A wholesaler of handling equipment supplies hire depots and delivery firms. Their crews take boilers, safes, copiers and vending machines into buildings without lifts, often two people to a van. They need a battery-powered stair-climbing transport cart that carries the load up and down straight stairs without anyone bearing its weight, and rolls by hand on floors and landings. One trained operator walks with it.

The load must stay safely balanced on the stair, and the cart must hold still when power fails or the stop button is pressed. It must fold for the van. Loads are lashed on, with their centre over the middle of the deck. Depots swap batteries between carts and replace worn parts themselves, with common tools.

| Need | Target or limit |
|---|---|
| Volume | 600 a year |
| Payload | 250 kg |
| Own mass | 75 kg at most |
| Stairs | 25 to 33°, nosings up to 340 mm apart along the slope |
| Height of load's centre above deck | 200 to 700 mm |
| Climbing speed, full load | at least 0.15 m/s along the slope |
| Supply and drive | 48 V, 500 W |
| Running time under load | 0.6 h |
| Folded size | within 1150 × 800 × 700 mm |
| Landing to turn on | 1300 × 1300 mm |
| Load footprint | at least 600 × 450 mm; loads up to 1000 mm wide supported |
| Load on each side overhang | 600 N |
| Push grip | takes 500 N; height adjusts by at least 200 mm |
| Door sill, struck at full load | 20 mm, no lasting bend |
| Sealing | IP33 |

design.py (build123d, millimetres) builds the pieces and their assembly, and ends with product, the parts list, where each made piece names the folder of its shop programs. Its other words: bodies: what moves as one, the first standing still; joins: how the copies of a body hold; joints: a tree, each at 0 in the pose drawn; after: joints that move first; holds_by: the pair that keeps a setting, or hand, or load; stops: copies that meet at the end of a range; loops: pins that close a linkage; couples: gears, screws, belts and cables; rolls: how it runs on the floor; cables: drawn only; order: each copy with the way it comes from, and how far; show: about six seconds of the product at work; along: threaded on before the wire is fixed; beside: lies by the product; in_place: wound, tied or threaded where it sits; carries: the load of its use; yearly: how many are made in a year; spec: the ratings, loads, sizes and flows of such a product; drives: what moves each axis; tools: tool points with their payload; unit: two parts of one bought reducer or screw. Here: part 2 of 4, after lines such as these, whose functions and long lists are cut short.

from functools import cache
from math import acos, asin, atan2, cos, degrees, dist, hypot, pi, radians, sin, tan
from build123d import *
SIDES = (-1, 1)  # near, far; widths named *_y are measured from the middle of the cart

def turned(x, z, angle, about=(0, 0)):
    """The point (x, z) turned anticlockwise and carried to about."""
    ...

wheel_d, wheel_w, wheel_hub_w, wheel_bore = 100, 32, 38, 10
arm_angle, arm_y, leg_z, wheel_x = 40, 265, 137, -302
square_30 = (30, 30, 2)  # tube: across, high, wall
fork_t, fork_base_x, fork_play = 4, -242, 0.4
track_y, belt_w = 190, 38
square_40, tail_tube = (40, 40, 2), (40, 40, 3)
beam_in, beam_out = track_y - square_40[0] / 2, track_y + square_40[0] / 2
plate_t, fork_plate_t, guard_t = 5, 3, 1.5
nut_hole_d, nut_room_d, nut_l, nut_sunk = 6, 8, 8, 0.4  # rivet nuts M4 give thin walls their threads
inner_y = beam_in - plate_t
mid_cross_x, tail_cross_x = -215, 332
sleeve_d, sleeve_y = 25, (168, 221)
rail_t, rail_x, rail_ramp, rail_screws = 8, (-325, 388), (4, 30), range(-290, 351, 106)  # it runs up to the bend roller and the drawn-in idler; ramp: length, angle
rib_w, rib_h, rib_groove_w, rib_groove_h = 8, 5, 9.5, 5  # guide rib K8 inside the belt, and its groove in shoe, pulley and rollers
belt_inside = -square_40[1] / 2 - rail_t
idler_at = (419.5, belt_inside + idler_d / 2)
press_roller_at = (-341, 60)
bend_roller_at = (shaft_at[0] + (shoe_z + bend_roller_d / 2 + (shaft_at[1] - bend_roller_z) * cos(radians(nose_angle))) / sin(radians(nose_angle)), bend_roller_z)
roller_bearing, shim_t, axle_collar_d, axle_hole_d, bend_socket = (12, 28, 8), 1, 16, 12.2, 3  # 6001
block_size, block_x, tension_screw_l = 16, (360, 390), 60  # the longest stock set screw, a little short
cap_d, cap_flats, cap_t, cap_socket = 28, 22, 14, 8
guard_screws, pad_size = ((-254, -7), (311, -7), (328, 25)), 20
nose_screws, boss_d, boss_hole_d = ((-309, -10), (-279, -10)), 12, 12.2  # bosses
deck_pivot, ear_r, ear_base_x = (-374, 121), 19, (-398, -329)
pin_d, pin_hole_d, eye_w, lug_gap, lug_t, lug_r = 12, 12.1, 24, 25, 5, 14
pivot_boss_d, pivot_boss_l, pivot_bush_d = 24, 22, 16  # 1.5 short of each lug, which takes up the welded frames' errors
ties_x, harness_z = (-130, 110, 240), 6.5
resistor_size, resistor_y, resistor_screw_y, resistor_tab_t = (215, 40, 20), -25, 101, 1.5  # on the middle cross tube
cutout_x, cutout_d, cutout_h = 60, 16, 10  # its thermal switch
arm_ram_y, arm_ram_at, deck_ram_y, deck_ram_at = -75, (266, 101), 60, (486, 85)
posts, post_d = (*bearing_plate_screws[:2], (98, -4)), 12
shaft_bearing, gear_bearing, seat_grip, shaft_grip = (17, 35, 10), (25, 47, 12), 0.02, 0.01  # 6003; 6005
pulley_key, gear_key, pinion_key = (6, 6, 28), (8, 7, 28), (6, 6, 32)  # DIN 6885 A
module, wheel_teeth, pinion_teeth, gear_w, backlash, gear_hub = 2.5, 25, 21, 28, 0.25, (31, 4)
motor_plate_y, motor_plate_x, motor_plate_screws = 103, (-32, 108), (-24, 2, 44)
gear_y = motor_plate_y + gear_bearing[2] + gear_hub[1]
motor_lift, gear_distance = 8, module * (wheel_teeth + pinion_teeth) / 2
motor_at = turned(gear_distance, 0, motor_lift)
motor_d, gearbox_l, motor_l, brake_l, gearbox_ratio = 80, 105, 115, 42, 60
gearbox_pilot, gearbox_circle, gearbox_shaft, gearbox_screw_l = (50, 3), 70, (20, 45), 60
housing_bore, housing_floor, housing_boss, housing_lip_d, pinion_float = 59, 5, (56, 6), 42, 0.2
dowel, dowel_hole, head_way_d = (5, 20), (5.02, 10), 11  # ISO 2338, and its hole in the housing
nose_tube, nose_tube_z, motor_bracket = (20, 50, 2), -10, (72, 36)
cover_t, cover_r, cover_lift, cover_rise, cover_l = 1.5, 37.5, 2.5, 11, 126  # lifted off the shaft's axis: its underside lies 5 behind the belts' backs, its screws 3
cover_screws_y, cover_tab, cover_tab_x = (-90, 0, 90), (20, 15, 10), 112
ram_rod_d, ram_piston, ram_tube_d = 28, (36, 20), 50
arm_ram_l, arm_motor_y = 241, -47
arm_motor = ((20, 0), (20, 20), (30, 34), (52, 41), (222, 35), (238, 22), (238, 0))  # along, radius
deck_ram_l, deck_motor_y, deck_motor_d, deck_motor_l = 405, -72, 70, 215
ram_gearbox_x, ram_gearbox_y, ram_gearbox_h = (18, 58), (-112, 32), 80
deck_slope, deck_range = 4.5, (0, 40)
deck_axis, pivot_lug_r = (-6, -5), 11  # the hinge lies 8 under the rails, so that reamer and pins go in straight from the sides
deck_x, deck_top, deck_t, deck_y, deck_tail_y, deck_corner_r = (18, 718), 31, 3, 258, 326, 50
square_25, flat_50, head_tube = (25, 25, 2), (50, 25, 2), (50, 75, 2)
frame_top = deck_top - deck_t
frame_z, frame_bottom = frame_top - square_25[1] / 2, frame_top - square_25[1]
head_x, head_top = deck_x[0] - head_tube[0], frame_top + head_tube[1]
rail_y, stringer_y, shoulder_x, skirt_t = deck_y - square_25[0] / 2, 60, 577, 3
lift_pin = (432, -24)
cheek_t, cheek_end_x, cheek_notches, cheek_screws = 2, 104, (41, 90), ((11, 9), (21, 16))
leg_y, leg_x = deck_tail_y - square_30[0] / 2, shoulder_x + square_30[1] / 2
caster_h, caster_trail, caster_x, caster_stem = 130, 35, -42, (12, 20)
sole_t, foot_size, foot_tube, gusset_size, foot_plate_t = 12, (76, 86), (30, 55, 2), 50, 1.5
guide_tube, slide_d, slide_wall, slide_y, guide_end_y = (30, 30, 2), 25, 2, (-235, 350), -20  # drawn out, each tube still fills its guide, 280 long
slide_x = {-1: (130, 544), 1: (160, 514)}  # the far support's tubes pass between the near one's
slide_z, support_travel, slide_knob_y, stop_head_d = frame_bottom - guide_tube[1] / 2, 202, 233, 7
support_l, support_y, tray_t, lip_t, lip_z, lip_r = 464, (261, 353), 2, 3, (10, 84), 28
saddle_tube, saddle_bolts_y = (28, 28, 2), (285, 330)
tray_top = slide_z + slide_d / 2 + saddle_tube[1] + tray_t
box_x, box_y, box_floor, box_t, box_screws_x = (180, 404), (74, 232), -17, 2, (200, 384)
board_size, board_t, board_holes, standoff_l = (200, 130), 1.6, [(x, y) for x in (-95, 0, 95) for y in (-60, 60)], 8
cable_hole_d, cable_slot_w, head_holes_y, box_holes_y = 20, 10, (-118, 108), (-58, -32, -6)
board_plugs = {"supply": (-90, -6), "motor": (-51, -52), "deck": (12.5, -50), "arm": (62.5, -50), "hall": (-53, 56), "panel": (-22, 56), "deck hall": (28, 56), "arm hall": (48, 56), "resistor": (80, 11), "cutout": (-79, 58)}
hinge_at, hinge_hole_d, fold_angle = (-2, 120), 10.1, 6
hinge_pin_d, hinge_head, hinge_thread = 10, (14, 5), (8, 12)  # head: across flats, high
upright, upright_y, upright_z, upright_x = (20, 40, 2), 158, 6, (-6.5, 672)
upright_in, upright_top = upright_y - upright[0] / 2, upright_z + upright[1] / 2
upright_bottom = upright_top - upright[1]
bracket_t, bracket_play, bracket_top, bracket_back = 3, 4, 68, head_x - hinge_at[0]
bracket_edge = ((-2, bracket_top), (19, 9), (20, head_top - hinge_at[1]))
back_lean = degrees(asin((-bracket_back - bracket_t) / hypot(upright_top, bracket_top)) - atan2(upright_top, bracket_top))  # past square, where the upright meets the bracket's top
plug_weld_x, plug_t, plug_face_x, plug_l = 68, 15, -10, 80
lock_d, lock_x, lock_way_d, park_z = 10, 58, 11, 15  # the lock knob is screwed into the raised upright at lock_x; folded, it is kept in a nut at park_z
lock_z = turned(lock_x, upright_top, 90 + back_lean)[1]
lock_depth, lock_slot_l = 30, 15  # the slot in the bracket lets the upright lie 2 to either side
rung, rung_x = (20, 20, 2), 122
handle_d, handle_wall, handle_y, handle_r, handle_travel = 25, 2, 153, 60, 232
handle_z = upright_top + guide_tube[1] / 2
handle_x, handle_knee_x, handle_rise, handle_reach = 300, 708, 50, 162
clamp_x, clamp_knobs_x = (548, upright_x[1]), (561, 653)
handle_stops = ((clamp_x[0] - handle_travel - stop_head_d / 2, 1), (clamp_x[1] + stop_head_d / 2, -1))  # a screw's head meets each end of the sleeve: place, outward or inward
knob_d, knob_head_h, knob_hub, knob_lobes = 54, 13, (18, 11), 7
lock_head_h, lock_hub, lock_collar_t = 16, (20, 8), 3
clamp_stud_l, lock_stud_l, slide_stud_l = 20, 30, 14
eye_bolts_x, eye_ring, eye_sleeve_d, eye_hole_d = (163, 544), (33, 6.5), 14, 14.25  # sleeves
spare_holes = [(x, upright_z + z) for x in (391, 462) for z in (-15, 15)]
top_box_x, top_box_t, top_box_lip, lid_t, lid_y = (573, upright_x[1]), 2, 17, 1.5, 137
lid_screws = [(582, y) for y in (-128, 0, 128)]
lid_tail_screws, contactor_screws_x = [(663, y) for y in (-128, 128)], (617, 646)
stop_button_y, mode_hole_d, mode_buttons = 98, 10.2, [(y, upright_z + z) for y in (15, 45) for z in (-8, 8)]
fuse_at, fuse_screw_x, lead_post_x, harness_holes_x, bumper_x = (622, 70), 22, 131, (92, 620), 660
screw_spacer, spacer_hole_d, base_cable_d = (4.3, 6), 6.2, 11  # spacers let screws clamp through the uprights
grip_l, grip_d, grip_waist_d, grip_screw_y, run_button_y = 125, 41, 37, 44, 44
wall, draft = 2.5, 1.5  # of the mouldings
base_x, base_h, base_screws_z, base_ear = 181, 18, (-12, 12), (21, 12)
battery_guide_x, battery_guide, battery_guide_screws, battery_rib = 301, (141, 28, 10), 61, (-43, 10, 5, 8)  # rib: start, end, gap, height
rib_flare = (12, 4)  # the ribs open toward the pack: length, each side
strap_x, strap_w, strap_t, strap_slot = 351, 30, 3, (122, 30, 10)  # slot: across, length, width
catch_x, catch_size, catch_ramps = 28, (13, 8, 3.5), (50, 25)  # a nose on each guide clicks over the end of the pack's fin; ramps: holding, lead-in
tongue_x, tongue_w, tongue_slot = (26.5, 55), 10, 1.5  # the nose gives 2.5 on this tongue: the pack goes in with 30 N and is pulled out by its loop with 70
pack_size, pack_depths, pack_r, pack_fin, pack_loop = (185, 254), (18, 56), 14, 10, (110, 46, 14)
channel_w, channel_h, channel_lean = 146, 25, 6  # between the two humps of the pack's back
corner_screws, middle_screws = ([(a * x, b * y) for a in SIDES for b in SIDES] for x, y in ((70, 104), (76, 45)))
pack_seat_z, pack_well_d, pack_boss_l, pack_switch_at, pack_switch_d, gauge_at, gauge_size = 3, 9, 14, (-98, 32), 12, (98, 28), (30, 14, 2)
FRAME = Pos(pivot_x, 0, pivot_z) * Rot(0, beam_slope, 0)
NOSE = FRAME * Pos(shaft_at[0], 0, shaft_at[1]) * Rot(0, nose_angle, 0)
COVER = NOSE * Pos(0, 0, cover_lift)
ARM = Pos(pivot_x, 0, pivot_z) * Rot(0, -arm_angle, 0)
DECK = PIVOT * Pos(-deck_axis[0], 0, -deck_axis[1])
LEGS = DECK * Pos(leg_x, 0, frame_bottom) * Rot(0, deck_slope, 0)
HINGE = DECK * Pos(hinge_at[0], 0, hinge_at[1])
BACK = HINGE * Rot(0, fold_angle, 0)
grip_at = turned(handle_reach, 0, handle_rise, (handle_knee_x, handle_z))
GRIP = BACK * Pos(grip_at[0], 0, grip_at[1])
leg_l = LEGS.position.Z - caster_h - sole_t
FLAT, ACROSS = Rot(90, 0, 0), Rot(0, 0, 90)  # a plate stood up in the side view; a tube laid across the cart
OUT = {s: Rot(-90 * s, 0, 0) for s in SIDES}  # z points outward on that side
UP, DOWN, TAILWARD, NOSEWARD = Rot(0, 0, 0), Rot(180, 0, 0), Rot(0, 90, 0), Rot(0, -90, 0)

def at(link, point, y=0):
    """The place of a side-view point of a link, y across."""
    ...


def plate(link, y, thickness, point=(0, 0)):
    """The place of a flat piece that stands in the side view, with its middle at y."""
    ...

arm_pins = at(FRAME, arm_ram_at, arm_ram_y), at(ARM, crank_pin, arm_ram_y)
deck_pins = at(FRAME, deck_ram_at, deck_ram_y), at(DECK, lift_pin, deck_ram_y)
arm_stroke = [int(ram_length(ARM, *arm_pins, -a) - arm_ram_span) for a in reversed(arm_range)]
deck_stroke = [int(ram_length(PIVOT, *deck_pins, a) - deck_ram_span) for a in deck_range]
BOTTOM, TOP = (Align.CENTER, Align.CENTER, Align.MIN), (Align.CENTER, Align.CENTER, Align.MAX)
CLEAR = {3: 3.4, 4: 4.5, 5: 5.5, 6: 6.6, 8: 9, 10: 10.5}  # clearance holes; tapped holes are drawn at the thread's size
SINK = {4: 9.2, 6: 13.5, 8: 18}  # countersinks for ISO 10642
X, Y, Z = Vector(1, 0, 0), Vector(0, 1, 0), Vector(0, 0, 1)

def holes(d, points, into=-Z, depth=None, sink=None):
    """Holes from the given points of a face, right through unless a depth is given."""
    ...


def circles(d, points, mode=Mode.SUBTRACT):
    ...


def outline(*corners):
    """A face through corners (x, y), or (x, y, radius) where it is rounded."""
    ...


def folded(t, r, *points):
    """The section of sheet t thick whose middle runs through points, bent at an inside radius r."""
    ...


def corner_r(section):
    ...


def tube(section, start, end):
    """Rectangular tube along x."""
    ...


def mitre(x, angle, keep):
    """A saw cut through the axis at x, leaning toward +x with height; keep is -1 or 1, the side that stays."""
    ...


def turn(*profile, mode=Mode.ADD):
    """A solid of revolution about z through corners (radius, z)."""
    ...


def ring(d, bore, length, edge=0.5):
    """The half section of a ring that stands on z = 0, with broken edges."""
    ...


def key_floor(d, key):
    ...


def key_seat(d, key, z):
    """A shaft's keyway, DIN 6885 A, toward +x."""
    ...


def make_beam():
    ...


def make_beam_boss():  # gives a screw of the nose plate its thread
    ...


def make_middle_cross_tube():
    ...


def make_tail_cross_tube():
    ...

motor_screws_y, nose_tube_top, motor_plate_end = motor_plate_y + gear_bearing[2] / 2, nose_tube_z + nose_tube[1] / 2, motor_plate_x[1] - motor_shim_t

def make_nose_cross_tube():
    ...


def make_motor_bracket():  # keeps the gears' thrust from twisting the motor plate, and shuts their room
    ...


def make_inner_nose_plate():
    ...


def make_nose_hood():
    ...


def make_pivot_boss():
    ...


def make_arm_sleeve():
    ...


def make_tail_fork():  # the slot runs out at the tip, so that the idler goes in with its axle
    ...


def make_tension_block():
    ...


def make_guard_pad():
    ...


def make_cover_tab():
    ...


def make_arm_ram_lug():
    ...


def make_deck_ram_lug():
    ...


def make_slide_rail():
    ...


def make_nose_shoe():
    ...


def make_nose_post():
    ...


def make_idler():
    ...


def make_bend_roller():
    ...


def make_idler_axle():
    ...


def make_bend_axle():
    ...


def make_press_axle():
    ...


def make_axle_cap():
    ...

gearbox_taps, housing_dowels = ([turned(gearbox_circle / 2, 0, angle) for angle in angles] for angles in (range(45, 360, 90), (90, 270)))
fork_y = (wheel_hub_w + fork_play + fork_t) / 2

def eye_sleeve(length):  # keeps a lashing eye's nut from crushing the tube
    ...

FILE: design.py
@cache
def make_head_cheek():
    bottom = frame_bottom - 5
    with BuildPart() as part:
        with BuildSketch():
            add(outline((head_x, bottom, 2), (cheek_end_x, bottom, 2), (cheek_end_x, deck_top), (deck_x[0], deck_top), (deck_x[0], head_top, 2), (head_x, head_top, 2)))
            with Locations(*[(x, bottom) for x in cheek_notches]):
                SlotOverall(38, 8, rotation=90, mode=Mode.SUBTRACT)
            circles(CLEAR[4], cheek_screws)
        extrude(amount=cheek_t)
    return part.part


def hanging_lug(left, right, height, r):
    """A lug that hangs under a tube, with its pin at the origin."""
    with BuildPart() as part:
        with BuildSketch():
            lean = lambda x: degrees(atan2(height, abs(x)) - acos(r / hypot(x, height)))
            add(outline((left, height), turned(-r, 0, -lean(left)), turned(r, 0, lean(right)), (right, height)))
            Circle(r)
            Circle(pin_hole_d / 2, mode=Mode.SUBTRACT)
        extrude(amount=lug_t)
    return part.part


@cache
def make_pivot_lug():
    return hanging_lug(head_x + 8 - deck_axis[0], deck_x[0] - 3 - deck_axis[0], frame_top - deck_axis[1], pivot_lug_r)


@cache
def make_lift_lug():
    return hanging_lug(3 - flat_50[0] / 2, flat_50[0] / 2 - 3, frame_bottom - lift_pin[1], lug_r)


@cache
def make_deck_leg():
    with BuildPart() as part:
        tube(square_30, 0, leg_l + 10)
        mitre(leg_l, -deck_slope, -1)
    return part.part


foot_slope, foot_l = degrees(atan2(foot_size[1], foot_size[0])), hypot(*foot_size)


@cache
def make_leg_foot():
    with BuildPart() as part:
        tube(foot_tube, 0, foot_l)
        mitre(foot_tube[1] / 2 / tan(radians(foot_slope)), foot_slope - 90, 1)
        mitre(foot_l - foot_tube[1] / 2 * tan(radians(foot_slope)), foot_slope, -1)
    return part.part


@cache
def make_leg_sole():
    length = foot_size[0] + square_30[1]
    with BuildPart() as part:
        with Locations(((square_30[1] - length) / 2 - caster_x, 0, 0)):
            Box(length, square_30[0], sole_t)
        holes(caster_stem[0], [(0, 0, 0)])
    return part.part


@cache
def make_foot_plate():  # covers the outer side of leg, foot and sole
    half = square_30[1] / 2
    toe = -half - foot_size[0]
    with BuildPart() as part:
        extrude(outline((toe, -sole_t, 2), (half, -sole_t, 2), (half, foot_size[1]), (-half, foot_size[1]), (toe, 0)), foot_plate_t)
    return part.part


@cache
def make_leg_gusset():
    with BuildPart() as part:
        extrude(outline((0, 0), turned(gusset_size, 0, deck_slope), turned(gusset_size, -2, deck_slope), (2, -gusset_size), (0, -gusset_size)), skirt_t)
    return part.part


guide_y = support_y[0] - 1
slide_stops_y = guide_end_y - support_travel - stop_head_d / 2, guide_y + stop_head_d / 2  # a screw's head meets each end of the guide


@cache
def make_slide_guide():
    with BuildPart() as part:
        tube(guide_tube, guide_end_y, guide_y)
        holes(CLEAR[6], [(slide_knob_y, 0, -guide_tube[1] / 2)], Z, 5)
    return part.part


@cache
def make_slide_tube():
    with BuildPart() as part:
        with BuildSketch(Plane.YZ.offset(slide_y[0])):
            Circle(slide_d / 2)
            Circle(slide_d / 2 - slide_wall, mode=Mode.SUBTRACT)
        extrude(amount=slide_y[1] - slide_y[0])
        holes(CLEAR[6], [(y, 0, 0) for y in saddle_bolts_y])
        holes(nut_hole_d, [(y, 0, -slide_d / 2) for y in slide_stops_y], Z, 5)
    return part.part


support_x = sum(slide_x[1]) / 2


@cache
def make_support_tray():
    """Origin on its top, over the middle of the cart; y outward. It has the holes for both sides."""
    x, inner, outer, deep = (support_l - tray_t) / 2, support_y[0] + tray_t / 2, support_y[1] - lip_t, lip_z[0] - tray_top
    with BuildPart() as part:
        extrude(Plane.XZ.offset(-outer) * folded(tray_t, tray_t, (-x, deep), (-x, -tray_t / 2), (x, -tray_t / 2), (x, deep)), outer - inner - 2 * tray_t, dir=-Y)
        extrude(Plane.YZ * folded(tray_t, tray_t, (inner, deep), (inner, -tray_t / 2), (outer, -tray_t / 2)), x - 2 * tray_t, both=True)
        holes(CLEAR[6], [(x - support_x, y, 0) for s in SIDES for x in slide_x[s] for y in saddle_bolts_y])
    return part.part


@cache
def make_support_lip():
    x = support_l / 2
    with BuildPart() as part:
        extrude(outline((-x, lip_z[0], 2), (x, lip_z[0], 2), (x, lip_z[1], lip_r), (-x, lip_z[1], lip_r)), lip_t)
    return part.part


@cache
def make_support_saddle():
    with BuildPart() as part:
        tube(saddle_tube, support_y[0] + 8, support_y[1] - lip_t)
        holes(CLEAR[6], [(y, 0, 0) for y in saddle_bolts_y])
    return part.part


box_flanges_y = (stringer_y - sum(box_y) / 2, rail_y - sum(box_y) / 2)
box_hole_z = frame_z - box_floor - 1


@cache
def make_controller_box():
    """A pan between stringer and side rail; the deck plate is its lid. Origin under its floor."""
    x, y, t = (box_x[1] - box_x[0] - box_t) / 2, (box_y[1] - box_y[0] - box_t) / 2, box_t
    flange, top, reach = frame_bottom - box_floor - t / 2, frame_top - box_floor - 0.5, box_flanges_y[1] + 8
    sides = Plane.YZ * folded(t, t, (-reach, flange), (-y, flange), (-y, t / 2), (y, t / 2), (y, flange), (reach, flange))
    with BuildPart() as part:
        extrude(sides, x - 2 * t, both=True)
        extrude(Plane.XZ * folded(t, t, (-x, top), (-x, t / 2), (x, t / 2), (x, top)), y - 2 * t, both=True)
        with BuildPart():  # above the floor's bends the walls close the corners; the reliefs below them drain the box
            extrude(sides, x - t / 2 - 0.5, both=True)
            with Locations(*[(s * x, 0, 0) for s in SIDES]):
                Box(t, 2 * y + t, top, align=BOTTOM)
            split(bisect_by=Plane.XY.offset(2 * t + 0.5))
        holes(CLEAR[4], [(a - sum(box_x) / 2, b, 0) for a in box_screws_x for b in box_flanges_y])
        holes(4.2, [(*p, 0) for p in board_holes])
        holes(cable_hole_d, [(-x - t, b, box_hole_z) for b in box_holes_y], X, 2 * t)
        with Locations(*[(-x, b, box_hole_z) for b in box_holes_y]):  # the leads are laid in from above, with their plugs on
            Box(2 * t, cable_slot_w, top, align=BOTTOM, mode=Mode.SUBTRACT)
    return part.part


@cache
def make_controller_board():
    with BuildPart() as part:
        with BuildSketch():
            RectangleRounded(*board_size, 3)
            circles(3.2, board_holes)
            circles(3, [(board_plugs["motor"][0] + s * 10.9, board_plugs["motor"][1] - 3.2) for s in SIDES])  # pegs of the motor's plug
        extrude(amount=board_t)
    return part.part


# ======== Backrest

bracket_gap, bracket_bottom = upright[0] + bracket_play, bracket_edge[2][1]


@cache
def make_hinge_cheek():  # two cheeks and a back make the bracket, which is too narrow to fold
    with BuildPart() as part:
        with BuildSketch():
            add(outline((bracket_back, bracket_bottom), (bracket_back, bracket_top, 2), (*bracket_edge[0], 8), (*bracket_edge[1], 20), bracket_edge[2]))
            Circle(hinge_hole_d / 2, mode=Mode.SUBTRACT)
        extrude(amount=bracket_t)
    return part.part


@cache
def make_hinge_back():
    with BuildPart() as part:
        with BuildSketch():
            with Locations(((bracket_top + bracket_bottom) / 2, 0)):
                Rectangle(bracket_top - bracket_bottom, bracket_gap)
            circles(CLEAR[lock_d], [(park_z, 0)])
            with Locations((lock_z, 0)):
                SlotOverall(lock_slot_l, lock_way_d, rotation=90, mode=Mode.SUBTRACT)
        extrude(amount=bracket_t)
    return part.part


base_screws_x = base_x + base_h / 2 - 1
holder_screws = [*[(base_screws_x, z) for z in base_screws_z], *[(battery_guide_x + s * battery_guide_screws, 0) for s in SIDES]]


def backrest_upright(side):
    """Origin on the tube's axis, above the hinge. The battery lead rises in the far upright; the others lie in the near one."""
    inner, outer, top = -side * upright[0] / 2, side * upright[0] / 2, upright[1] / 2
    with BuildPart() as part:
        tube(upright, *upright_x)
        holes(hinge_hole_d, [(0, 0, -upright_z)], Y)
        holes(eye_hole_d, [(x, 0, 0) for x in eye_bolts_x], Y)
        holes(CLEAR[4], [(x, inner, z) for x, z in holder_screws], Y * side, 5)
        holes(spacer_hole_d, [(x, outer, z) for x, z in holder_screws], -Y * side, 5)
        holes(3, [(x, outer, z - upright_z) for x, z in spare_holes], -Y * side, 5)
        holes(CLEAR[8], [(plug_weld_x, 0, -top)], Z, 5)
        holes(lock_way_d, [(lock_x, 0, top)], -Z, 5)
        holes(nut_hole_d, [(strap_x, 0, -top)], Z, 5)
        holes(cable_hole_d, [(x, inner, 0) for x in harness_holes_x[side > 0:]], Y * side, 5)
        if side > 0:
            holes(base_cable_d, [(base_screws_x, inner, 0)], Y, 5)
        else:
            holes(8, [(lead_post_x, 0, top)], -Z, 5)
    return part.part


@cache
def make_near_upright():
    return backrest_upright(-1)


@cache
def make_far_upright():
    return backrest_upright(1)


@cache
def make_eye_sleeve():
    return eye_sleeve(upright[0])


@cache
def make_hinge_plug():  # the lock knob bears on its end when folded; raised, it is screwed into the plug's back, square to the bracket
    low, high, lean = upright_bottom + upright[2] + 0.3, upright_top - upright[2] - 0.3, tan(radians(fold_angle))
    face = lambda z: plug_face_x / cos(radians(fold_angle)) - z * lean
    with BuildPart() as part:
        extrude(outline((face(low), low, 2), (plug_l, low, 2), (plug_l, high, 2), (face(high), high, 2)), plug_t)
        holes(hinge_hole_d, [(0, 0, 0)])
        holes(lock_d, [(lock_x, upright_top, plug_t / 2)], Vector(turned(0, -1, -back_lean)), lock_depth)
    return part.part


@cache
def make_rung():
    with BuildPart() as part:
        tube(rung, -upright_in, upright_in)
    return part.part


@cache
def make_handle_sleeve():
    with BuildPart() as part:
        tube(guide_tube, 0, clamp_x[1] - clamp_x[0])
        holes(CLEAR[8], [(x - clamp_x[0], 0, guide_tube[1] / 2) for x in clamp_knobs_x], -Z, 5)
    return part.part


@cache
def make_top_box():
    t = top_box_t
    x0, x1, floor, top = top_box_x[0] + t / 2, top_box_x[1] - t / 2, upright_bottom + t / 2, upright_top - lid_t - t / 2
    with BuildPart() as part:
        extrude(Plane.XZ * folded(t, t, (x0 + top_box_lip, top), (x0, top), (x0, floor), (x1, floor), (x1, top), (x1 - top_box_lip, top)), upright_in, both=True)
        holes(nut_hole_d, [(*p, top + t / 2) for p in lid_screws + lid_tail_screws], -Z, t)
        holes(CLEAR[4], [(fuse_at[0] + s * fuse_screw_x, fuse_at[1], upright_bottom) for s in SIDES], Z, t)
        holes(16.2, [(top_box_x[1], stop_button_y, upright_z - 1)], -X, t)
        holes(mode_hole_d, [(top_box_x[1], y, z - 1) for y, z in mode_buttons], -X, t)
    return part.part


@cache
def make_top_box_lid():
    with BuildPart() as part:
        with BuildSketch():
            with Locations((sum(top_box_x) / 2, 0)):
                RectangleRounded(top_box_x[1] - top_box_x[0], 2 * lid_y, 2)
            circles(CLEAR[4], [*lid_screws, *lid_tail_screws, *[(x, 0) for x in contactor_screws_x]])
        extrude(amount=lid_t)
    return part.part


@cache
def make_battery_strap():
    with BuildPart() as part:
        with BuildSketch():
            RectangleRounded(strap_w, 2 * upright_y + 14, 5)
            circles(CLEAR[4], [(0, s * upright_y) for s in SIDES])
            with Locations(*[(0, s * strap_slot[0]) for s in SIDES]):
                SlotOverall(*strap_slot[1:], rotation=90, mode=Mode.SUBTRACT)
        extrude(amount=strap_t)
    return part.part


handle_holes = [(nut_hole_d, s * grip_screw_y, 1) for s in SIDES] + [(nut_hole_d, -grip_screw_y, -1), (10, run_button_y, -1)]  # size, across, facing tail or nose


@cache
def make_handle():
    leg = [(handle_x, handle_z), (handle_knee_x, handle_z), grip_at]
    with BuildPart() as part:
        with BuildLine() as path:
            FilletPolyline(*[(x, -handle_y, z) for x, z in leg], *[(x, handle_y, z) for x, z in reversed(leg)], radius=handle_r)
        with BuildSketch(Plane((handle_x, -handle_y, handle_z), z_dir=X)):
            Circle(handle_d / 2)
            Circle(handle_d / 2 - handle_wall, mode=Mode.SUBTRACT)
        sweep(path=path.line)
        for s in SIDES:
            for x, out in handle_stops:
                holes(nut_hole_d, [(x, s * (handle_y + out * handle_d / 2), handle_z)], -Y * s * out, 5)
        for d, y, facing in handle_holes:
            holes(d, [(grip_at[0] + facing * handle_d / 2, y, grip_at[1])], -X * facing, 8)
    return part.part


# ======== Mouldings: z is the pull, and the parting lies at z = 0

grip_seat_z = grip_waist_d / 2 - 1.5
front_grip_seats, rear_grip_seats = [(-grip_screw_y, CLEAR[4], 8), (run_button_y, 10.4, 15)], [(s * grip_screw_y, CLEAR[4], 8) for s in SIDES]


def round_boss_roots(part, depth):
    roots = part.edges().filter_by(GeomType.CIRCLE).filter_by_position(Axis.Z, depth - wall - 0.01, depth - wall + 0.01)
    fillet([edge for edge in roots if edge.is_closed], 0.8)


def grip_body(inset):
    """The grip, inset all round: a barrel between two collars."""
    x, r, waist = grip_l / 2 - inset, grip_d / 2 - inset, grip_waist_d / 2 - inset
    with BuildPart() as part:
        with BuildSketch():
            with BuildLine():
                Polyline((16 - x, waist), (11 - x, r), (3 - x, r), (1 - x, r - 2), (-x, 10), (-x, 0), (x, 0), (x, 10), (x - 1, r - 2), (x - 3, r), (x - 11, r), (x - 16, waist))
                ThreePointArc((x - 16, waist), (0, r - 0.5), (16 - x, waist))
            make_face()
        revolve(axis=Axis.X, revolution_arc=180)
    return part.part


def grip_shell(seats):
    """Half of the grip, with a seat on the tube for each (place, hole, head) of seats."""
    with BuildPart() as part:
        add(grip_body(0))
        add(grip_body(wall), mode=Mode.SUBTRACT)
        for x, d, head in seats:
            with Locations((x, 0, 5)):
                Cone(head / 2 + 1.2, head / 2 + 1.6, grip_d / 2 - 5, align=BOTTOM)
                Cone(d / 2 + 0.3, d / 2, grip_seat_z - 5, align=BOTTOM, mode=Mode.SUBTRACT)
            with Locations((x, 0, grip_seat_z)):
                Cone(head / 2, head / 2 + 0.3, 8, align=BOTTOM, mode=Mode.SUBTRACT)
        add(grip_body(0), mode=Mode.INTERSECT)
        holes(handle_d, [(0, 0, 0)], X)
    return part.part


@cache
def make_front_grip_shell():
    return grip_shell(front_grip_seats)


@cache
def make_rear_grip_shell():
    return grip_shell(rear_grip_seats)


def guide_room():
    length, width, height = battery_guide
    with BuildPart() as part:
        with BuildSketch():
            SlotOverall(length - 2 * wall, width - 2 * wall)
        extrude(amount=height - wall, taper=draft)
        fillet(part.edges().group_by(Axis.Z)[-1], 1.2)
    return part.part


@cache
def make_battery_guide():
    length, width, height = battery_guide
    (start, end, gap, rib_h), (reach, spread) = battery_rib, rib_flare
    with BuildPart() as part:
        with BuildSketch():
            SlotOverall(length, width)
        extrude(amount=height, taper=draft)
        fillet(part.edges().group_by(Axis.Z)[-1], 4)
        add(guide_room(), mode=Mode.SUBTRACT)
        with Locations(*[(s * battery_guide_screws, 0, 0) for s in SIDES]):
            Cone(3.9, 4.1, height - wall, align=BOTTOM)
        round_boss_roots(part, height)
        with Locations(*[(s * battery_guide_screws, 0, 0) for s in SIDES]):
            Cone(1.78, 1.7, height - wall, align=BOTTOM, mode=Mode.SUBTRACT)
        with BuildSketch(Plane.XY.offset(height)):  # two ribs make the groove for the pack's fin
            for y in (s * (gap + wall) / 2 for s in SIDES):
                add(folded(wall, 6, (start, y), (end, y), (end + reach, y + spread * y / abs(y))))
        extrude(amount=rib_h, taper=draft)
        with BuildSketch(Plane.XY.offset(height)):  # a slot frees the tongue on three sides
            with Locations((tongue_x[1], 0)):
                Rectangle(tongue_x[1] - tongue_x[0] + tongue_slot, tongue_w + 2 * tongue_slot, align=(Align.MAX, Align.CENTER))
                Rectangle(tongue_x[1] - tongue_x[0], tongue_w, align=(Align.MAX, Align.CENTER), mode=Mode.SUBTRACT)
        extrude(amount=-wall, mode=Mode.SUBTRACT)
        with BuildPart():  # the catch's nose
            with BuildSketch(Plane.XY.offset(height)):
                with Locations((catch_x, 0)):
                    Rectangle(*catch_size[:2], align=(Align.MIN, Align.CENTER))
            extrude(amount=catch_size[2], taper=draft)
            for x, angle, s in zip((catch_x, catch_x + catch_size[0]), catch_ramps, SIDES):
                split(bisect_by=Plane((x, 0, height), z_dir=Vector(-s * tan(radians(angle)), 0, -1)))
        holes(3.4, [(s * battery_guide_screws, 0, 0) for s in SIDES])
    return part.part


base_end_wall, plug_size, plug_screw_y = 4.5, (12, 36), 25


def base_room():
    with BuildPart() as part:
        with BuildSketch():
            RectangleRounded(upright[1] - 2 * wall, 2 * (upright_in - base_end_wall), 1)
        extrude(amount=base_h - wall, taper=0.6)
        fillet(part.edges().group_by(Axis.Z)[-1], 0.7)
    return part.part


def base_moulding():
    reach, half = base_ear[0], upright[1] / 2
    with BuildPart() as part:
        with BuildSketch():
            RectangleRounded(upright[1], 2 * upright_in, 2)
        extrude(amount=base_h, taper=0.6)
        fillet(part.edges().group_by(Axis.Z)[-1], 1.5)
        add(base_room(), mode=Mode.SUBTRACT)
        with BuildPart():  # an ear on each wall
            for s in SIDES:
                extrude(Plane.XZ * outline((s * half, 0), (s * (half - wall), 0), (s * (half - wall + 0.25), -reach), (s * (half - 0.25), -reach)), 60, both=True)
            extrude(Plane.YZ * outline((-45, 0), (-20, -6, 15), (0, -reach - 6, 16), (20, -6, 15), (45, 0)), upright[1], both=True, mode=Mode.INTERSECT)
        with BuildSketch(Plane.XY.offset(base_h - wall)):
            RectangleRounded(plug_size[0], plug_size[1], 1)
        extrude(amount=wall, mode=Mode.SUBTRACT)
        holes(CLEAR[3], [(0, s * plug_screw_y, 0) for s in SIDES])
    return part.part


@cache
def make_battery_base():
    with BuildPart() as part:
        add(base_moulding())
        holes(base_ear[1], [(0, 0, -9)], X)
        holes(5, [(z, 0, base_screws_x - base_x) for z in base_screws_z], Y)
        holes(base_cable_d, [(0, upright_in, base_screws_x - base_x)], -Y, base_end_wall + 1)
    return part.part


socket_size, socket_l = (14, 40), 18
pack_seat_x = base_x + base_h + 4 + pack_size[0] / 2  # the middle of the pack when it stands on the plug
fin_r = 1.5
fin_x = (-80, battery_guide_x + catch_x + fin_r - pack_seat_x)  # the fins then end just under the guides' catches


def pack_body(depth, inset):
    """The outside of one half, or the room in it. The deep half has a channel between two humps."""
    with BuildPart() as part:
        with BuildSketch():
            RectangleRounded(pack_size[0] - 2 * inset, pack_size[1] - 2 * inset, pack_r - inset)
        extrude(amount=depth - inset, taper=draft)
        if depth > channel_h:
            floor, half, lean = depth - channel_h - inset, channel_w / 2 + inset, 2 * channel_h * tan(radians(channel_lean))
            channel = outline((-half, floor, 4 + inset), (half, floor, 4 + inset), (half + lean, floor + 2 * channel_h), (-half - lean, floor + 2 * channel_h))
            extrude(Plane.YZ * channel, pack_size[0], both=True, mode=Mode.SUBTRACT)
        crown = [edge for edge in part.edges() if edge.bounding_box().min.Z > 1]
        fillet([edge for edge in crown if edge.center().Z > depth - inset - 0.01 or abs(edge.center().X) > 1], 7 - inset)
    return part.part


def socket_window():
    with BuildPart() as part:
        with BuildSketch():
            with Locations((2 - pack_size[0] / 2, 0)):
                Rectangle(7, socket_size[1])
        extrude(amount=socket_size[0] / 2, taper=3.5)
    return part.part


def pack_half(depth, floor):
    """Half of the pack's case: a shell with half of the carrying loop, of each guide fin and of the socket's seat. floor: the depth behind the socket."""
    span, reach, bar = pack_loop
    add(pack_body(depth, 0))
    with BuildSketch() as loop:
        with Locations((pack_size[0] / 2 - 10, 0)):
            RectangleRounded(2 * reach + 20, span, 36)
            RectangleRounded(2 * (reach - bar) + 20, span - 2 * bar, 36 - bar, mode=Mode.SUBTRACT)
        Rectangle(pack_size[0] - 2, 2 * span, mode=Mode.SUBTRACT)
        with Locations((sum(fin_x) / 2, 0)):
            RectangleRounded(fin_x[1] - fin_x[0], pack_size[1] + 2 * pack_fin, fin_r)
        Rectangle(pack_size[0] - 2, pack_size[1] - 2, mode=Mode.SUBTRACT)
    for face in loop.faces():
        extrude(face, 4 if face.center().X > 50 else 2, dir=Z, taper=draft)
    add(pack_body(depth, wall), mode=Mode.SUBTRACT)
    add(socket_window(), mode=Mode.SUBTRACT)
    with BuildSketch() as ribs:  # they stand behind the socket and take the push of the plug's blades
        with Locations(*[(socket_l + 0.2 - pack_size[0] / 2, y) for y in (-16, -8, 8, 16)]):
            Rectangle(7, 1.3, align=(Align.MIN, Align.CENTER))
    extrude(ribs.sketch, floor - wall, taper=-0.6)


def pack_posts():
    """The screws' places, each with how far its post reaches past the parting into the back."""
    reach = pack_depths[1] - wall - pack_boss_l
    return [*[(p, reach) for p in corner_screws], *[(p, reach - channel_h) for p in middle_screws]]


@cache
def make_pack_front():
    depth, r, slope = pack_depths[0], pack_well_d / 2, tan(radians(0.75))
    with BuildPart() as part:
        pack_half(depth, depth)
        for p, reach in pack_posts():
            with Locations((*p, -reach)):
                Cone(r + 1.6, r + 1.6 + slope * (reach + depth - wall), reach + depth - wall, align=BOTTOM)
        round_boss_roots(part, depth)
        for p, reach in pack_posts():
            with Locations((*p, pack_seat_z - reach)):
                Cone(r, r + slope * (reach + depth), reach + depth, align=BOTTOM, mode=Mode.SUBTRACT)
        holes(3.8, [(*p, 0) for p, _ in pack_posts()])
    return part.part


def pack_top(y, z):
    """A place on the end of the back that faces the carrying loop; z points outward."""
    return Pos(pack_size[0] / 2 - z * tan(radians(draft)), y, z) * Rot(0, 90 - draft, 0)


def back_moulding():
    depth = pack_depths[1]
    with BuildPart() as part:
        pack_half(depth, depth - channel_h)
        bosses = [(*p, reach) for p, reach in pack_posts()]
        with Locations(*bosses):
            Cone(3.2, 3.4, pack_boss_l, align=BOTTOM)
        for floor in (depth, depth - channel_h):
            round_boss_roots(part, floor)
        with Locations(*bosses):
            Cone(1.5, 1.35, pack_boss_l, align=BOTTOM, mode=Mode.SUBTRACT)
    return part.part


@cache
def make_pack_back():
    with BuildPart() as part:
        add(back_moulding())
        for d, spot in ((pack_switch_d + 0.2, pack_switch_at), (5, gauge_at)):
            with Locations(pack_top(*spot)):
                Cylinder(d / 2, 2 * wall + 1, mode=Mode.SUBTRACT)
    return part.part


# ======== Bought parts

def hexagon(flats, start, end, mode=Mode.ADD):
    with BuildSketch(Plane.XY.offset(start)) as section:
        RegularPolygon(flats / 2, 6, major_radius=False)
    extrude(section.sketch, end - start, mode=mode)


def shank(d, length):
    return (d / 2, 0), (d / 2, 0.5 - length), (d / 2 - 0.5, -length), (0, -length)


@cache
def button_screw(d, length):
    r, h = {3: 5.7, 4: 7.6, 5: 9.5, 6: 10.5, 8: 14, 10: 17.5}[d] / 2, 0.55 * d
    with BuildPart() as part:
        turn((0, h), (0.42 * r, h), (0.9 * r, 0.4 * h), (r, 0.15 * h), (r, 0), *shank(d, length))
        hexagon({3: 2, 4: 2.5, 5: 3, 6: 4, 8: 5, 10: 6}[d], 0.3 * h, h, Mode.SUBTRACT)
    return part.part


@cache
def cap_screw(d, length):
    r = {4: 7, 6: 10}[d] / 2
    with BuildPart() as part:
        turn((0, d), (r - 0.4, d), (r, d - 0.4), (r, 0), *shank(d, length))
        hexagon(d - 1, d / 2, d, Mode.SUBTRACT)
    return part.part


@cache
def sunk_screw(d, length):
    with BuildPart() as part:
        turn((0, 0), (1.12 * d, 0), (d / 2, -0.62 * d), *shank(d, length)[1:])
        hexagon({4: 2.5, 5: 3, 6: 4, 8: 5}[d], -0.45 * d, 0, Mode.SUBTRACT)
    return part.part


@cache
def tapping_screw(d, length):
    with BuildPart() as part:
        turn((0, 0.83 * d), (0.62 * d, 0.83 * d), (0.95 * d, 0.45 * d), (0.95 * d, 0), (d / 2, 0), (d / 2, 0.8 * d - length), (0.1 * d, -length), (0, -length))
    return part.part


FLATS = {4: 7, 6: 10, 8: 13, 10: 16, 12: 18}


@cache
def hex_bolt(d, length):
    with BuildPart() as part:
        hexagon(FLATS[d], 0, 0.66 * d)
        turn((0, 0), *shank(d, length))
    return part.part


hinge_grip = bracket_gap + 2 * bracket_t


@cache
def hinge_bolt():
    """The nut seats on its shoulder, so that the bracket isn't pinched."""
    r, (d, length) = hinge_pin_d / 2 - 0.03, hinge_thread
    with BuildPart() as part:
        hexagon(hinge_head[0], 0, hinge_head[1])
        turn((0, 0), (r, 0), (r, -hinge_grip), *[(x, z - hinge_grip) for x, z in shank(d, length)])
    return part.part


@cache
def set_screw(d, length):
    with BuildPart() as part:
        turn((0, 0), *shank(d, length))
        hexagon(d / 2, -d / 2, 0, Mode.SUBTRACT)
    return part.part


NUT = {4: 3.2, 6: 5.2, 8: 6.8, 10: 8.4}


@cache
def nut(d, collar=0):
    with BuildPart() as part:
        hexagon(FLATS[d], 0, NUT[d])
        Cylinder(0.47 * FLATS[d], NUT[d] + collar, align=BOTTOM)
        holes(d, [(0, 0, 0)])
    return part.part


@cache
def sleeve(inside, outside, length):
    """A washer, shim, bush, insert or bearing ring."""
    with BuildPart() as part:
        Cylinder(outside / 2, length, align=BOTTOM)
        holes(inside, [(0, 0, 0)])
    return part.part


@cache
def dowel_pin():
    with BuildPart() as part:
        turn(*ring(dowel[0], 0, dowel[1]))
    return part.part


@cache
def rivet_nut():  # flush with the wall's face at z = 0; without its thin head and its bulge
    with BuildPart() as part:
        turn((2.3, 0), (nut_hole_d / 2, 0), (nut_hole_d / 2, -nut_l), (2, -nut_l), (2, -2.5), (2.3, -2.5))
    return part.part


@cache
def cable_tie():
    """A tie on its mount, which stands on z = 0; the cables run along x."""
    with BuildPart() as part:
        Box(19, 19, 4.5, align=BOTTOM)
        with BuildSketch(Plane.YZ):
            with Locations((0, 10)):
                SlotOverall(24, 12)
                SlotOverall(22, 10, mode=Mode.SUBTRACT)
        extrude(amount=2.3, both=True)
    return part.part


RACE = {12: 17.1, 17: 22.8, 25: 32, 30: 35.2}


def inner_ring(bearing):
    return sleeve(bearing[0], RACE[bearing[0]], bearing[2])


def outer_ring(bearing):
    return sleeve(RACE[bearing[0]] + 0.2, bearing[1], bearing[2])


def grooved_ring(bearing, ball_d, outer):
    with BuildPart() as part:
        add(outer_ring(bearing) if outer else inner_ring(bearing))
        with Locations((0, 0, bearing[2] / 2)):
            Torus(RACE[bearing[0]] / 2, ball_d / 2 + 0.05 * outer, mode=Mode.SUBTRACT if outer else Mode.ADD)
    return part.part


@cache
def clip(groove, t, outside, gap):
    with BuildPart() as part:
        add(sleeve(groove, outside, t))
        with Locations((outside / 2, 0, 0)):
            Box(outside, gap, 4 * t, mode=Mode.SUBTRACT)
    return part.part


@cache
def key(d, size):
    with BuildPart() as part:
        with BuildSketch(Plane.YZ.offset(key_floor(d, size))):
            SlotOverall(size[2], size[0], rotation=90)
        extrude(amount=size[1])
    return part.part


@cache
def knob(d, head_h, hub_d, hub_h, stud):
    """A star knob that stands on its hub."""
    with BuildPart() as part:
        with BuildSketch(Plane.XY.offset(hub_h)) as star:
            Circle(d / 2)
            with PolarLocations(0.56 * d, knob_lobes):
                Circle(0.15 * d, mode=Mode.SUBTRACT)
            fillet(star.vertices(), 0.05 * d)
        extrude(amount=head_h)
        crown = 1.4 * d
        with Locations((0, 0, hub_h + head_h - crown)):
            Sphere(crown, rotation=(90, 0, 0), mode=Mode.INTERSECT)
        Cone(hub_d / 2, hub_d / 2 + 1, hub_h, align=BOTTOM)
        holes(stud, [(0, 0, 0)], Z, hub_h)
    return part.part


@cache
def stud(d, length, sunk):
    with BuildPart() as part:
        turn((0, sunk), (d / 2, sunk), *shank(d, length)[1:])
    return part.part


@cache
def lock_stud():
    """Its steel collar bears on the bracket."""
    with BuildPart() as part:
        add(stud(lock_d, lock_stud_l, lock_collar_t + lock_hub[1]))
        Cylinder(lock_hub[0] / 2, lock_collar_t, align=BOTTOM)
    return part.part


@cache
def eye_bolt(length):
    """Lashing eye M8; the ring lies in the plane of x and z."""
    d, wire = eye_ring
    with BuildPart() as part:
        turn((0, 7), (5, 7), (9, 3), (9, 0), *shank(8, length))
        with Locations(Location((0, 0, d / 2 + 2), (90, 0, 0))):
            Torus((d - wire) / 2, wire / 2)
    return part.part


@cache
def wheel_tread():
    r, w, rim = wheel_d / 2, wheel_w / 2, 0.3 * wheel_d
    with BuildPart() as part:
        turn((rim, -w), (r, -w, 6), (r, w, 6), (rim, w))
    return part.part


@cache
def wheel_centre():
    rim, w = 0.3 * wheel_d, wheel_w / 2
    half = [(8, w), (13, w), (17, w - 4), (rim - 4, w - 4), (rim - 2, w - 1), (rim, w - 1)]
    with BuildPart() as part:
        turn(*half, *[(r, -z) for r, z in reversed(half)])
    return part.part


def wheel_bush():
    return sleeve(wheel_bore, 15.9, wheel_hub_w + fork_play)


@cache
def caster_stem_part():
    """Origin on the face that bears under the leg."""
    with BuildPart() as part:
        Cylinder(caster_stem[0] / 2, caster_stem[1], align=BOTTOM)
        hexagon(FLATS[12], -7, 0)
        turn((0, -7), (20, -7), (24, -10), (8, -10), (8, -16), (20, -16), (20, -19), (0, -19))
    return part.part

@cache
def caster_fork():
    axle_z, y = wheel_d / 2 - caster_h, wheel_w / 2 + 2
    with BuildPart() as part:
        with BuildSketch(Plane.XY.offset(-15.9)):
            Circle(27)
            with Locations((-22, 0)):
                Rectangle(44, 2 * y + 5)
        extrude(amount=5.8)
        for s in SIDES:
            leg = outline((-44, -15), (24, -15), (24, -21), (-caster_trail + 1, axle_z - 16, 7), (-44 - 2, axle_z - 10, 5))
            extrude(Plane.XZ.offset(-s * (y + 1.25)) * leg, 1.25, both=True)
        with Locations(Location((-caster_trail, 0, axle_z), (90, 0, 0))):
            Cylinder(7.95, 2 * y)
        with BuildSketch(Plane.XZ) as axle:  # the axle's head and nut
            with Locations((-caster_trail, axle_z)):
                RegularPolygon(FLATS[8] / 2, 6, major_radius=False)
        extrude(axle.sketch, y + 7, both=True)
        with Locations((0, 0, -15.9)):
            Cylinder(20.5, 4, align=TOP, mode=Mode.SUBTRACT)
        holes(16.2, [(0, 0, 0)], -Z, 20)
    return part.part


def ram_eye(x, way):
    """An actuator's eye at x, on a neck that runs the given way."""
    with BuildSketch(Plane.XZ) as eye:
        with Locations((x + way * 5, 0)):
            SlotCenterToCenter(10, 2 * (lug_r - 2))
        circles(pin_d, [(x, 0)])
    extrude(eye.sketch, eye_w / 2, both=True)


def along_x(d, start, end, y=0, mode=Mode.ADD):
    with Locations(Plane.YZ.offset(start) * Pos(y, 0)):
        Cylinder(d / 2, end - start, align=BOTTOM, mode=mode)


def ram_tube(length, stroke):
    """The outer tube, with room for the nut over the whole stroke."""
    along_x(ram_tube_d, 20, length)
    along_x(ram_piston[0] + 0.1, length - 20 - ram_piston[1] - (stroke[1] - stroke[0]), length - 20, mode=Mode.SUBTRACT)
    along_x(ram_rod_d + 0.1, length - 21, length, mode=Mode.SUBTRACT)


def ram_rod(span, length, stroke):
    nut_end = length - 20 - stroke[1]
    with BuildPart() as part:
        along_x(ram_piston[0], nut_end - ram_piston[1], nut_end)
        along_x(ram_rod_d, nut_end, span - lug_r - 6)
        ram_eye(span, -1)
    return part.part


def arm_ram_case():
    with BuildPart() as part:
        revolve(Pos(0, arm_motor_y) * outline(*arm_motor), Axis((0, arm_motor_y, 0), X))
        with BuildSketch(Plane.YZ.offset(22)):
            with Locations((arm_motor_y / 2, 0)):
                SlotCenterToCenter(-arm_motor_y, ram_tube_d + 6)
        extrude(amount=60)
        ram_eye(0, 1)
        ram_tube(arm_ram_l, arm_stroke)
    return part.part


def deck_ram_case():
    with BuildPart() as part:
        with BuildSketch(Plane.YZ.offset(ram_gearbox_x[0])):
            with Locations((sum(ram_gearbox_y) / 2, 0)):
                RectangleRounded(ram_gearbox_y[1] - ram_gearbox_y[0], ram_gearbox_h, 12)
        extrude(amount=ram_gearbox_x[1] - ram_gearbox_x[0])
        along_x(deck_motor_d, ram_gearbox_x[1], deck_motor_l, deck_motor_y)
        ram_eye(0, 1)
        ram_tube(deck_ram_l, deck_stroke)
    return part.part


# The gearmotor's origin is on its flange, with the output toward +z.
output_z, pinion_key_z = gear_y - motor_plate_y, gearbox_shaft[1] - 2 - pinion_key[2] / 2


def gearbox_case():
    r, pilot, lip, top = motor_d / 2, gearbox_pilot[0] / 2 - 0.02, housing_lip_d / 2, gearbox_pilot[1]
    with BuildPart() as part:
        turn((15.1, top - 1), (lip, top - 1), (lip, top), (pilot, top), (pilot, 0), (r, 0), (r, -gearbox_l), (7.1, -gearbox_l), (7.1, 8 - gearbox_l), (30, 8 - gearbox_l), (30, -25), (15.1, -25))
        holes(6, [(*p, 0) for p in gearbox_taps], -Z, 14)
    return part.part


def gearbox_output():
    r, end, shoulder = gearbox_shaft[0] / 2, gearbox_shaft[1], gearbox_pilot[1] - 1
    with BuildPart() as part:
        turn((0, end), (r - 0.5, end), (r, end - 0.5), (r, shoulder), (15, shoulder), (15, -25.1), (29, -25.1), (29, 8.1 - gearbox_l), (0, 8.1 - gearbox_l))
        key_seat(gearbox_shaft[0], pinion_key, pinion_key_z)
    return part.part


def motor_stator():
    top, bottom = -gearbox_l, -gearbox_l - motor_l
    with BuildPart() as part:
        turn((7.1, top), (motor_d / 2, top), (motor_d / 2, bottom), (7.1, bottom), (7.1, bottom + 18), (22.5, bottom + 18), (22.5, top - 12), (7.1, top - 12))
    return part.part


def motor_rotor():
    top, bottom = -gearbox_l, -gearbox_l - motor_l
    with BuildPart() as part:
        turn((0, top + 7.5), (7, top + 7.5), (7, top - 12.2), (22, top - 12.2), (22, bottom + 18.2), (7, bottom + 18.2), (7, bottom - 20), (26, bottom - 20), (26, bottom - 26), (0, bottom - 26))
    return part.part


def motor_brake():
    top, r = -gearbox_l - motor_l, motor_d / 2 - 3
    with BuildPart() as part:
        turn((7.1, top), (r, top), (r, top - brake_l, 4), (0, top - brake_l), (0, top - 26.3), (27, top - 26.3), (27, top - 19.7), (7.1, top - 19.7))
    return part.part


@cache
def push_button(d, bezel, depth, cap_d, cap_h):
    """A panel button; the panel's face is at z = 0."""
    with BuildPart() as part:
        turn((0, 2 + cap_h), (cap_d / 2 - 1, 2 + cap_h), (cap_d / 2, 1 + cap_h), (cap_d / 2, 2), (bezel / 2, 2), (bezel / 2, 0), (d / 2, 0), (d / 2, -depth), (0, -depth))
    return part.part


def stop_button():
    with BuildPart() as part:
        turn((0, 22), (9, 21.5), (14, 19), (14, 15), (7, 11), (7, 5), (10, 5), (10, 0), (8, 0), (8, -32), (0, -32))
    return part.part


contactor_size, contactor_y, fuse_size = (40, 52, 30), -19, (56, 22, 20)


def contactor():
    with BuildPart() as part:
        with Locations((0, contactor_y, 0)):
            Box(*contactor_size, align=TOP)
        holes(4, [(x - sum(contactor_screws_x) / 2, 0, 0) for x in contactor_screws_x], -Z, 10)
    return part.part


def fuse_holder():
    with BuildPart() as part:
        Box(fuse_size[0], fuse_size[1], 4, align=BOTTOM)
        Box(fuse_size[0] - 24, fuse_size[1], fuse_size[2], align=BOTTOM)
        holes(CLEAR[4], [(s * fuse_screw_x, 0, 0) for s in SIDES])
    return part.part


def brake_resistor():
    """It lies on z = 0, with a tab for a screw at each end and the thermal switch on its back."""
    length, width, height = resistor_size
    with BuildPart() as part:
        with BuildSketch(Plane.YZ):
            Trapezoid(width, height, 80, align=(Align.CENTER, Align.MIN))
        extrude(amount=length / 2 - 15, both=True)
        Box(length, width - 6, resistor_tab_t, align=BOTTOM)
        with Locations((cutout_x, 0, height)):
            Cylinder(cutout_d / 2, cutout_h, align=BOTTOM)
        holes(CLEAR[4], [(s * resistor_screw_y, 0, 0) for s in SIDES])
    return part.part


def battery_plug():
    """Origin on the top of the base; the blades point to +z."""
    with BuildPart() as part:
        Box(plug_size[0] + 2, 2 * plug_screw_y + 8, 4, align=BOTTOM)
        Box(plug_size[0] - 1, plug_size[1] - 1, 8, align=TOP)
        with Locations((0, 0, 4)), GridLocations(1, 8, 1, 4):
            Box(8, 2, 11, align=BOTTOM)
        holes(3, [(0, s * plug_screw_y, 0) for s in SIDES])
    return part.part


def pack_socket():
    """Lies in the window between the two halves of the case: its flange bears behind the wall, and its back on their ribs."""
    with BuildPart() as part:
        with Locations((wall + 0.3, 0, 0)):
            Box(2, socket_size[1] + 8, socket_size[0] + 6, align=(Align.MIN, Align.CENTER, Align.CENTER))
        Box(socket_l, socket_size[1] - 1, socket_size[0], align=(Align.MIN, Align.CENTER, Align.CENTER))
        with GridLocations(1, 8, 1, 4):
            Box(26, 2.2, 8.5, mode=Mode.SUBTRACT)
    return part.part


def block(*size):
    with BuildPart() as part:
        Box(*size, align=BOTTOM)
    return part.part


@cache
def insert(d, length):
    with BuildPart() as part:
        Cylinder((d + 1) / 2, length, align=TOP)
        holes(d, [(0, 0, 0)])
    return part.part


@cache
def grommet(hole, t):
    """Sits in a wall from z = 0 to -t."""
    r = hole / 2
    with BuildPart() as part:
        turn((r - 2, 2), (r + 2, 2), (r + 2, 0), (r, 0), (r, -t), (r + 1, -t), (r - 1, -t - 2.5), (r - 2, -t - 2.5))
    return part.part


def lead_gland():
    with BuildPart() as part:
        turn((2.2, 9), (5, 9), (6, 6), (6, 0), (4, 0), (4, -upright[2]), (4.7, -upright[2]), (3.5, -4.5), (2.2, -4.5))
    return part.part


def lead_bush():
    """Sits in the end of the handle's tube, which is at z = 0."""
    r = handle_d / 2
    with BuildPart() as part:
        turn((4, 2, 1.5), (r - 0.5, 2), (r - 0.5, 0), (r - handle_wall, 0), (r - handle_wall, -6), (4, -6, 1.5))
    return part.part


@cache
def tube_plug(section):
    w, h, t = section
    with BuildPart() as part:
        with BuildSketch():
            RectangleRounded(h, w, corner_r(section))
        extrude(amount=1.5)
        with BuildSketch():
            RectangleRounded(h - 2 * t, w - 2 * t, corner_r(section) - t)
        extrude(amount=-10)
    return part.part


@cache
def bumper():
    with BuildPart() as part:
        Cone(6, 8, 5.5, align=TOP)
    return part.part


# ======== Assembly

def fork_of(y):
    """The middles of two lugs that take an eye at y between them."""
    return [y + s * (lug_gap + lug_t) / 2 for s in SIDES]


def roller_places(point):
    """The four bearings of a pair of rollers, each standing on its inner face."""
    return [at(FRAME, point, s * track_y + e * (belt_w / 2 - roller_bearing[2])) * OUT[e] for s in SIDES for e in SIDES]


SHAFT = NOSE * Rot(0, -motor_lift, 0) * OUT[1]  # z along the shaft, x toward the motor
MOTOR = at(NOSE, motor_at, motor_plate_y) * Rot(0, -motor_lift, 0) * OUT[1]
PINION = MOTOR * Rot(0, 0, 180 + 180 / pinion_teeth)  # a gap faces the wheel
HOUSING = MOTOR * Pos(0, 0, gear_bearing[2])
RESISTOR = FRAME * Pos(mid_cross_x - square_40[0] / 2, resistor_y, 0) * NOSEWARD * ACROSS
TRAY = DECK * Pos(support_x, 0, 0)
TURNED = {1: Rot(0, 0, 0), -1: Rot(0, 0, 180)}  # a piece of the far side, turned round for the near side
CASTERS = [LEGS * Pos(caster_x, s * leg_y, -leg_l - sole_t) for s in SIDES]
WHEELS = [*[at(ARM, (wheel_x, leg_z), s * arm_y) for s in SIDES], *[c * Pos(-caster_trail, 0, wheel_d / 2 - caster_h) for c in CASTERS]]
PINS = [*[(at(DECK, deck_axis, s * (inner_y + plate_t / 2)), s) for s in SIDES], *[(p, -1) for p in arm_pins], *[(p, 1) for p in deck_pins]]  # place, side of the head
CLAMPS = [BACK * Pos(x, s * handle_y, handle_z + handle_d / 2 + clamp_stud_l) for s in SIDES for x in clamp_knobs_x]
LOCKS = [HINGE * Pos(plug_face_x - lock_stud_l, s * upright_y, park_z) * NOSEWARD for s in SIDES]
SLIDE_KNOBS = [DECK * Pos(x, s * slide_knob_y, slide_z - slide_d / 2 - slide_stud_l) * DOWN for s in SIDES for x in slide_x[s]]
SHELLS = {facing: GRIP * Rot(0, 90 * facing, 0) * ACROSS for facing in SIDES}
STOP_BUTTON = BACK * Pos(top_box_x[1], stop_button_y, upright_z - 1) * TAILWARD
MODE_BUTTONS = [BACK * Pos(top_box_x[1], y, z - 1) * TAILWARD for y, z in mode_buttons]
tension_y = [s * (track_y + e * (square_40[0] / 2 + fork_plate_t + block_size / 2)) for s in SIDES for e in SIDES]
plate_out, wheel_out, rollers_at = beam_out + plate_t, fork_y + fork_t / 2, (bend_roller_at, idler_at, press_roller_at)
bracket_out = bracket_gap / 2 + bracket_t
# The faces that take rivet nuts; z points out of the wall.
RAIL_SEATS = [FRAME * Pos(x, s * track_y, -square_40[1] / 2) * DOWN for s in SIDES for x in rail_screws]
RESISTOR_SEATS = [RESISTOR * Pos(s * resistor_screw_y, 0, 0) for s in SIDES]
COVER_SEATS = [COVER * Pos(motor_plate_x[1] + nose_tube[0] / 2, y, -cover_r) * DOWN for y in cover_screws_y]
GUARD_SEATS = [at(FRAME, p, s * (beam_out + fork_plate_t)) * OUT[s] for s in SIDES for p in guard_screws]
CHEEK_SEATS = [at(DECK, p, s * deck_y) * OUT[s] for s in SIDES for p in cheek_screws]
BOX_SEATS = [DECK * Pos(x, y, frame_bottom) * DOWN for y in (stringer_y, rail_y) for x in box_screws_x]
SLIDE_SEATS = [DECK * Pos(x, s * y, slide_z - slide_d / 2) * DOWN for s in SIDES for x in slide_x[s] for y in slide_stops_y]
LID_SEATS = [BACK * Pos(*p, upright_top - lid_t) for p in lid_screws + lid_tail_screws]
STRAP_SEATS = [BACK * Pos(strap_x, s * upright_y, upright_bottom) * DOWN for s in SIDES]
STOP_SEATS = [BACK * Pos(x, s * (handle_y + out * handle_d / 2), handle_z) * OUT[s * out] for x, out in handle_stops for s in SIDES]
HANDLE_SEATS = [*STOP_SEATS, *[SHELLS[facing] * Pos(y, 0, handle_d / 2) for _, y, facing in handle_holes[:3]]]

if __name__ == "__main__":
    star, tread, centre = knob(knob_d, knob_head_h, *knob_hub, 8), wheel_tread(), wheel_centre()
    assembly = Compound(children=[
        *[FRAME * Pos(0, s * track_y, 0) * make_beam() for s in SIDES],  # Beam
        *[at(FRAME, p, s * beam_out) * OUT[s] * make_beam_boss() for s in SIDES for p in nose_screws],  # Beam boss
        FRAME * Pos(mid_cross_x, 0, 0) * ACROSS * make_middle_cross_tube(),  # Middle cross tube-1
        FRAME * Pos(tail_cross_x, 0, 0) * ACROSS * make_tail_cross_tube(),  # Tail cross tube-1
        NOSE * Pos(motor_plate_x[1] + nose_tube[0] / 2, 0, nose_tube_z) * ACROSS * make_nose_cross_tube(),  # Nose cross tube-1
        NOSE * Pos(motor_plate_x[1], inner_y, nose_tube_top) * ACROSS * FLAT * make_motor_bracket(),  # Motor bracket-1
        *[plate(FRAME, s * (inner_y + plate_t / 2), plate_t) * make_inner_nose_plate() for s in SIDES],  # Inner nose plate
        *[plate(FRAME, s * track_y, square_40[0]) * make_nose_hood() for s in SIDES],  # Nose hood
        *[plate(FRAME, s * (inner_y + plate_t / 2), pivot_boss_l, deck_pivot) * make_pivot_boss() for s in SIDES],  # Pivot boss
        *[FRAME * Pos(0, s * sleeve_y[0], 0) * OUT[s] * make_arm_sleeve() for s in SIDES],  # Arm sleeve
        *[plate(FRAME, s * (track_y + e * (square_40[0] + fork_plate_t) / 2), fork_plate_t) * make_tail_fork() for s in SIDES for e in SIDES],  # Tail fork
        *[FRAME * Pos(sum(block_x) / 2, y, idler_at[1]) * make_tension_block() for y in tension_y],  # Tension block
        *[at(FRAME, guard_screws[0], s * beam_out) * OUT[s] * make_guard_pad() for s in SIDES],  # Guard pad
        *[COVER * Rot(0, -cover_rise, 0) * Pos(cover_tab_x, s * (inner_y - cover_tab[1] / 2), cover_r) * make_cover_tab() for s in SIDES],  # Cover tab
        *[plate(FRAME, y, lug_t) * make_arm_ram_lug() for y in fork_of(arm_ram_y)],  # Arm ram lug
        *[plate(FRAME, y, lug_t) * make_deck_ram_lug() for y in fork_of(deck_ram_y)],  # Deck ram lug
        *[plate(FRAME, s * (inner_y + plate_t / 2), pivot_boss_l, deck_pivot) * sleeve(pin_d + 0.04, pivot_bush_d, pivot_boss_l) for s in SIDES],  # Pivot bush
        *[FRAME * Pos(0, s * track_y, belt_inside + rail_t / 2) * make_slide_rail() for s in SIDES],  # Slide rail
        *[p * rivet_nut() for p in RAIL_SEATS],  # Rail rivet nut
        *[p * Pos(0, 0, rail_t - rib_groove_h + 1.12 * 4 - SINK[4] / 2) * sunk_screw(4, 10) for p in RAIL_SEATS],  # Rail screw
        *[FRAME * Pos(x, -beam_in, harness_z) * OUT[1] * cable_tie() for x in ties_x],  # Cable tie
        RESISTOR * brake_resistor(),  # Brake resistor-1
        *[p * rivet_nut() for p in RESISTOR_SEATS],  # Resistor rivet nut
        *[p * Pos(0, 0, resistor_tab_t) * button_screw(4, 10) for p in RESISTOR_SEATS],  # Resistor screw
        *[at(NOSE, p, s * beam_in) * OUT[s] * make_nose_post() for s in SIDES for p in posts],  # Nose post
        *[at(NOSE, p, s * inner_y) * OUT[-s] * button_screw(6, 16) for s in SIDES for p in posts],  # Post screw
        *[NOSE * Pos(0, s * track_y, 0) * make_nose_shoe() for s in SIDES],  # Nose shoe
        *[plate(FRAME, s * track_y, belt_w, bend_roller_at) * make_bend_roller() for s in SIDES],  # Bend roller
        *[at(FRAME, bend_roller_at, s * track_y) * FLAT * make_bend_axle() for s in SIDES],  # Bend axle
        *[plate(FRAME, s * track_y, belt_w, idler_at) * make_idler() for s in SIDES],  # Idler
        *[at(FRAME, idler_at, s * track_y) * FLAT * make_idler_axle() for s in SIDES],  # Idler axle
        *[p * inner_ring(roller_bearing) for point in rollers_at for p in roller_places(point)],  # Roller bearing inner ring
        *[p * outer_ring(roller_bearing) for point in rollers_at for p in roller_places(point)],  # Roller bearing outer ring
        *[p * Pos(0, 0, roller_bearing[2]) * sleeve(12.1, 17, shim_t) for point in rollers_at for p in roller_places(point)],  # Roller shim
        *[at(FRAME, idler_at, s * (track_y + e * (square_40[0] / 2 + fork_plate_t))) * OUT[s * e] * make_axle_cap() for s in SIDES for e in SIDES],  # Axle cap
        *[at(FRAME, idler_at, s * (track_y + e * (square_40[0] / 2 + fork_plate_t + cap_t))) * OUT[s * e] * sunk_screw(6, 20) for s in SIDES for e in SIDES],  # Axle cap screw
        *[FRAME * Pos(idler_at[0] - cap_flats / 2 - tension_screw_l, y, idler_at[1]) * NOSEWARD * set_screw(8, tension_screw_l) for y in tension_y],  # Tension screw
        *[at(FRAME, press_roller_at, s * track_y) * FLAT * make_press_axle() for s in SIDES],  # Press axle
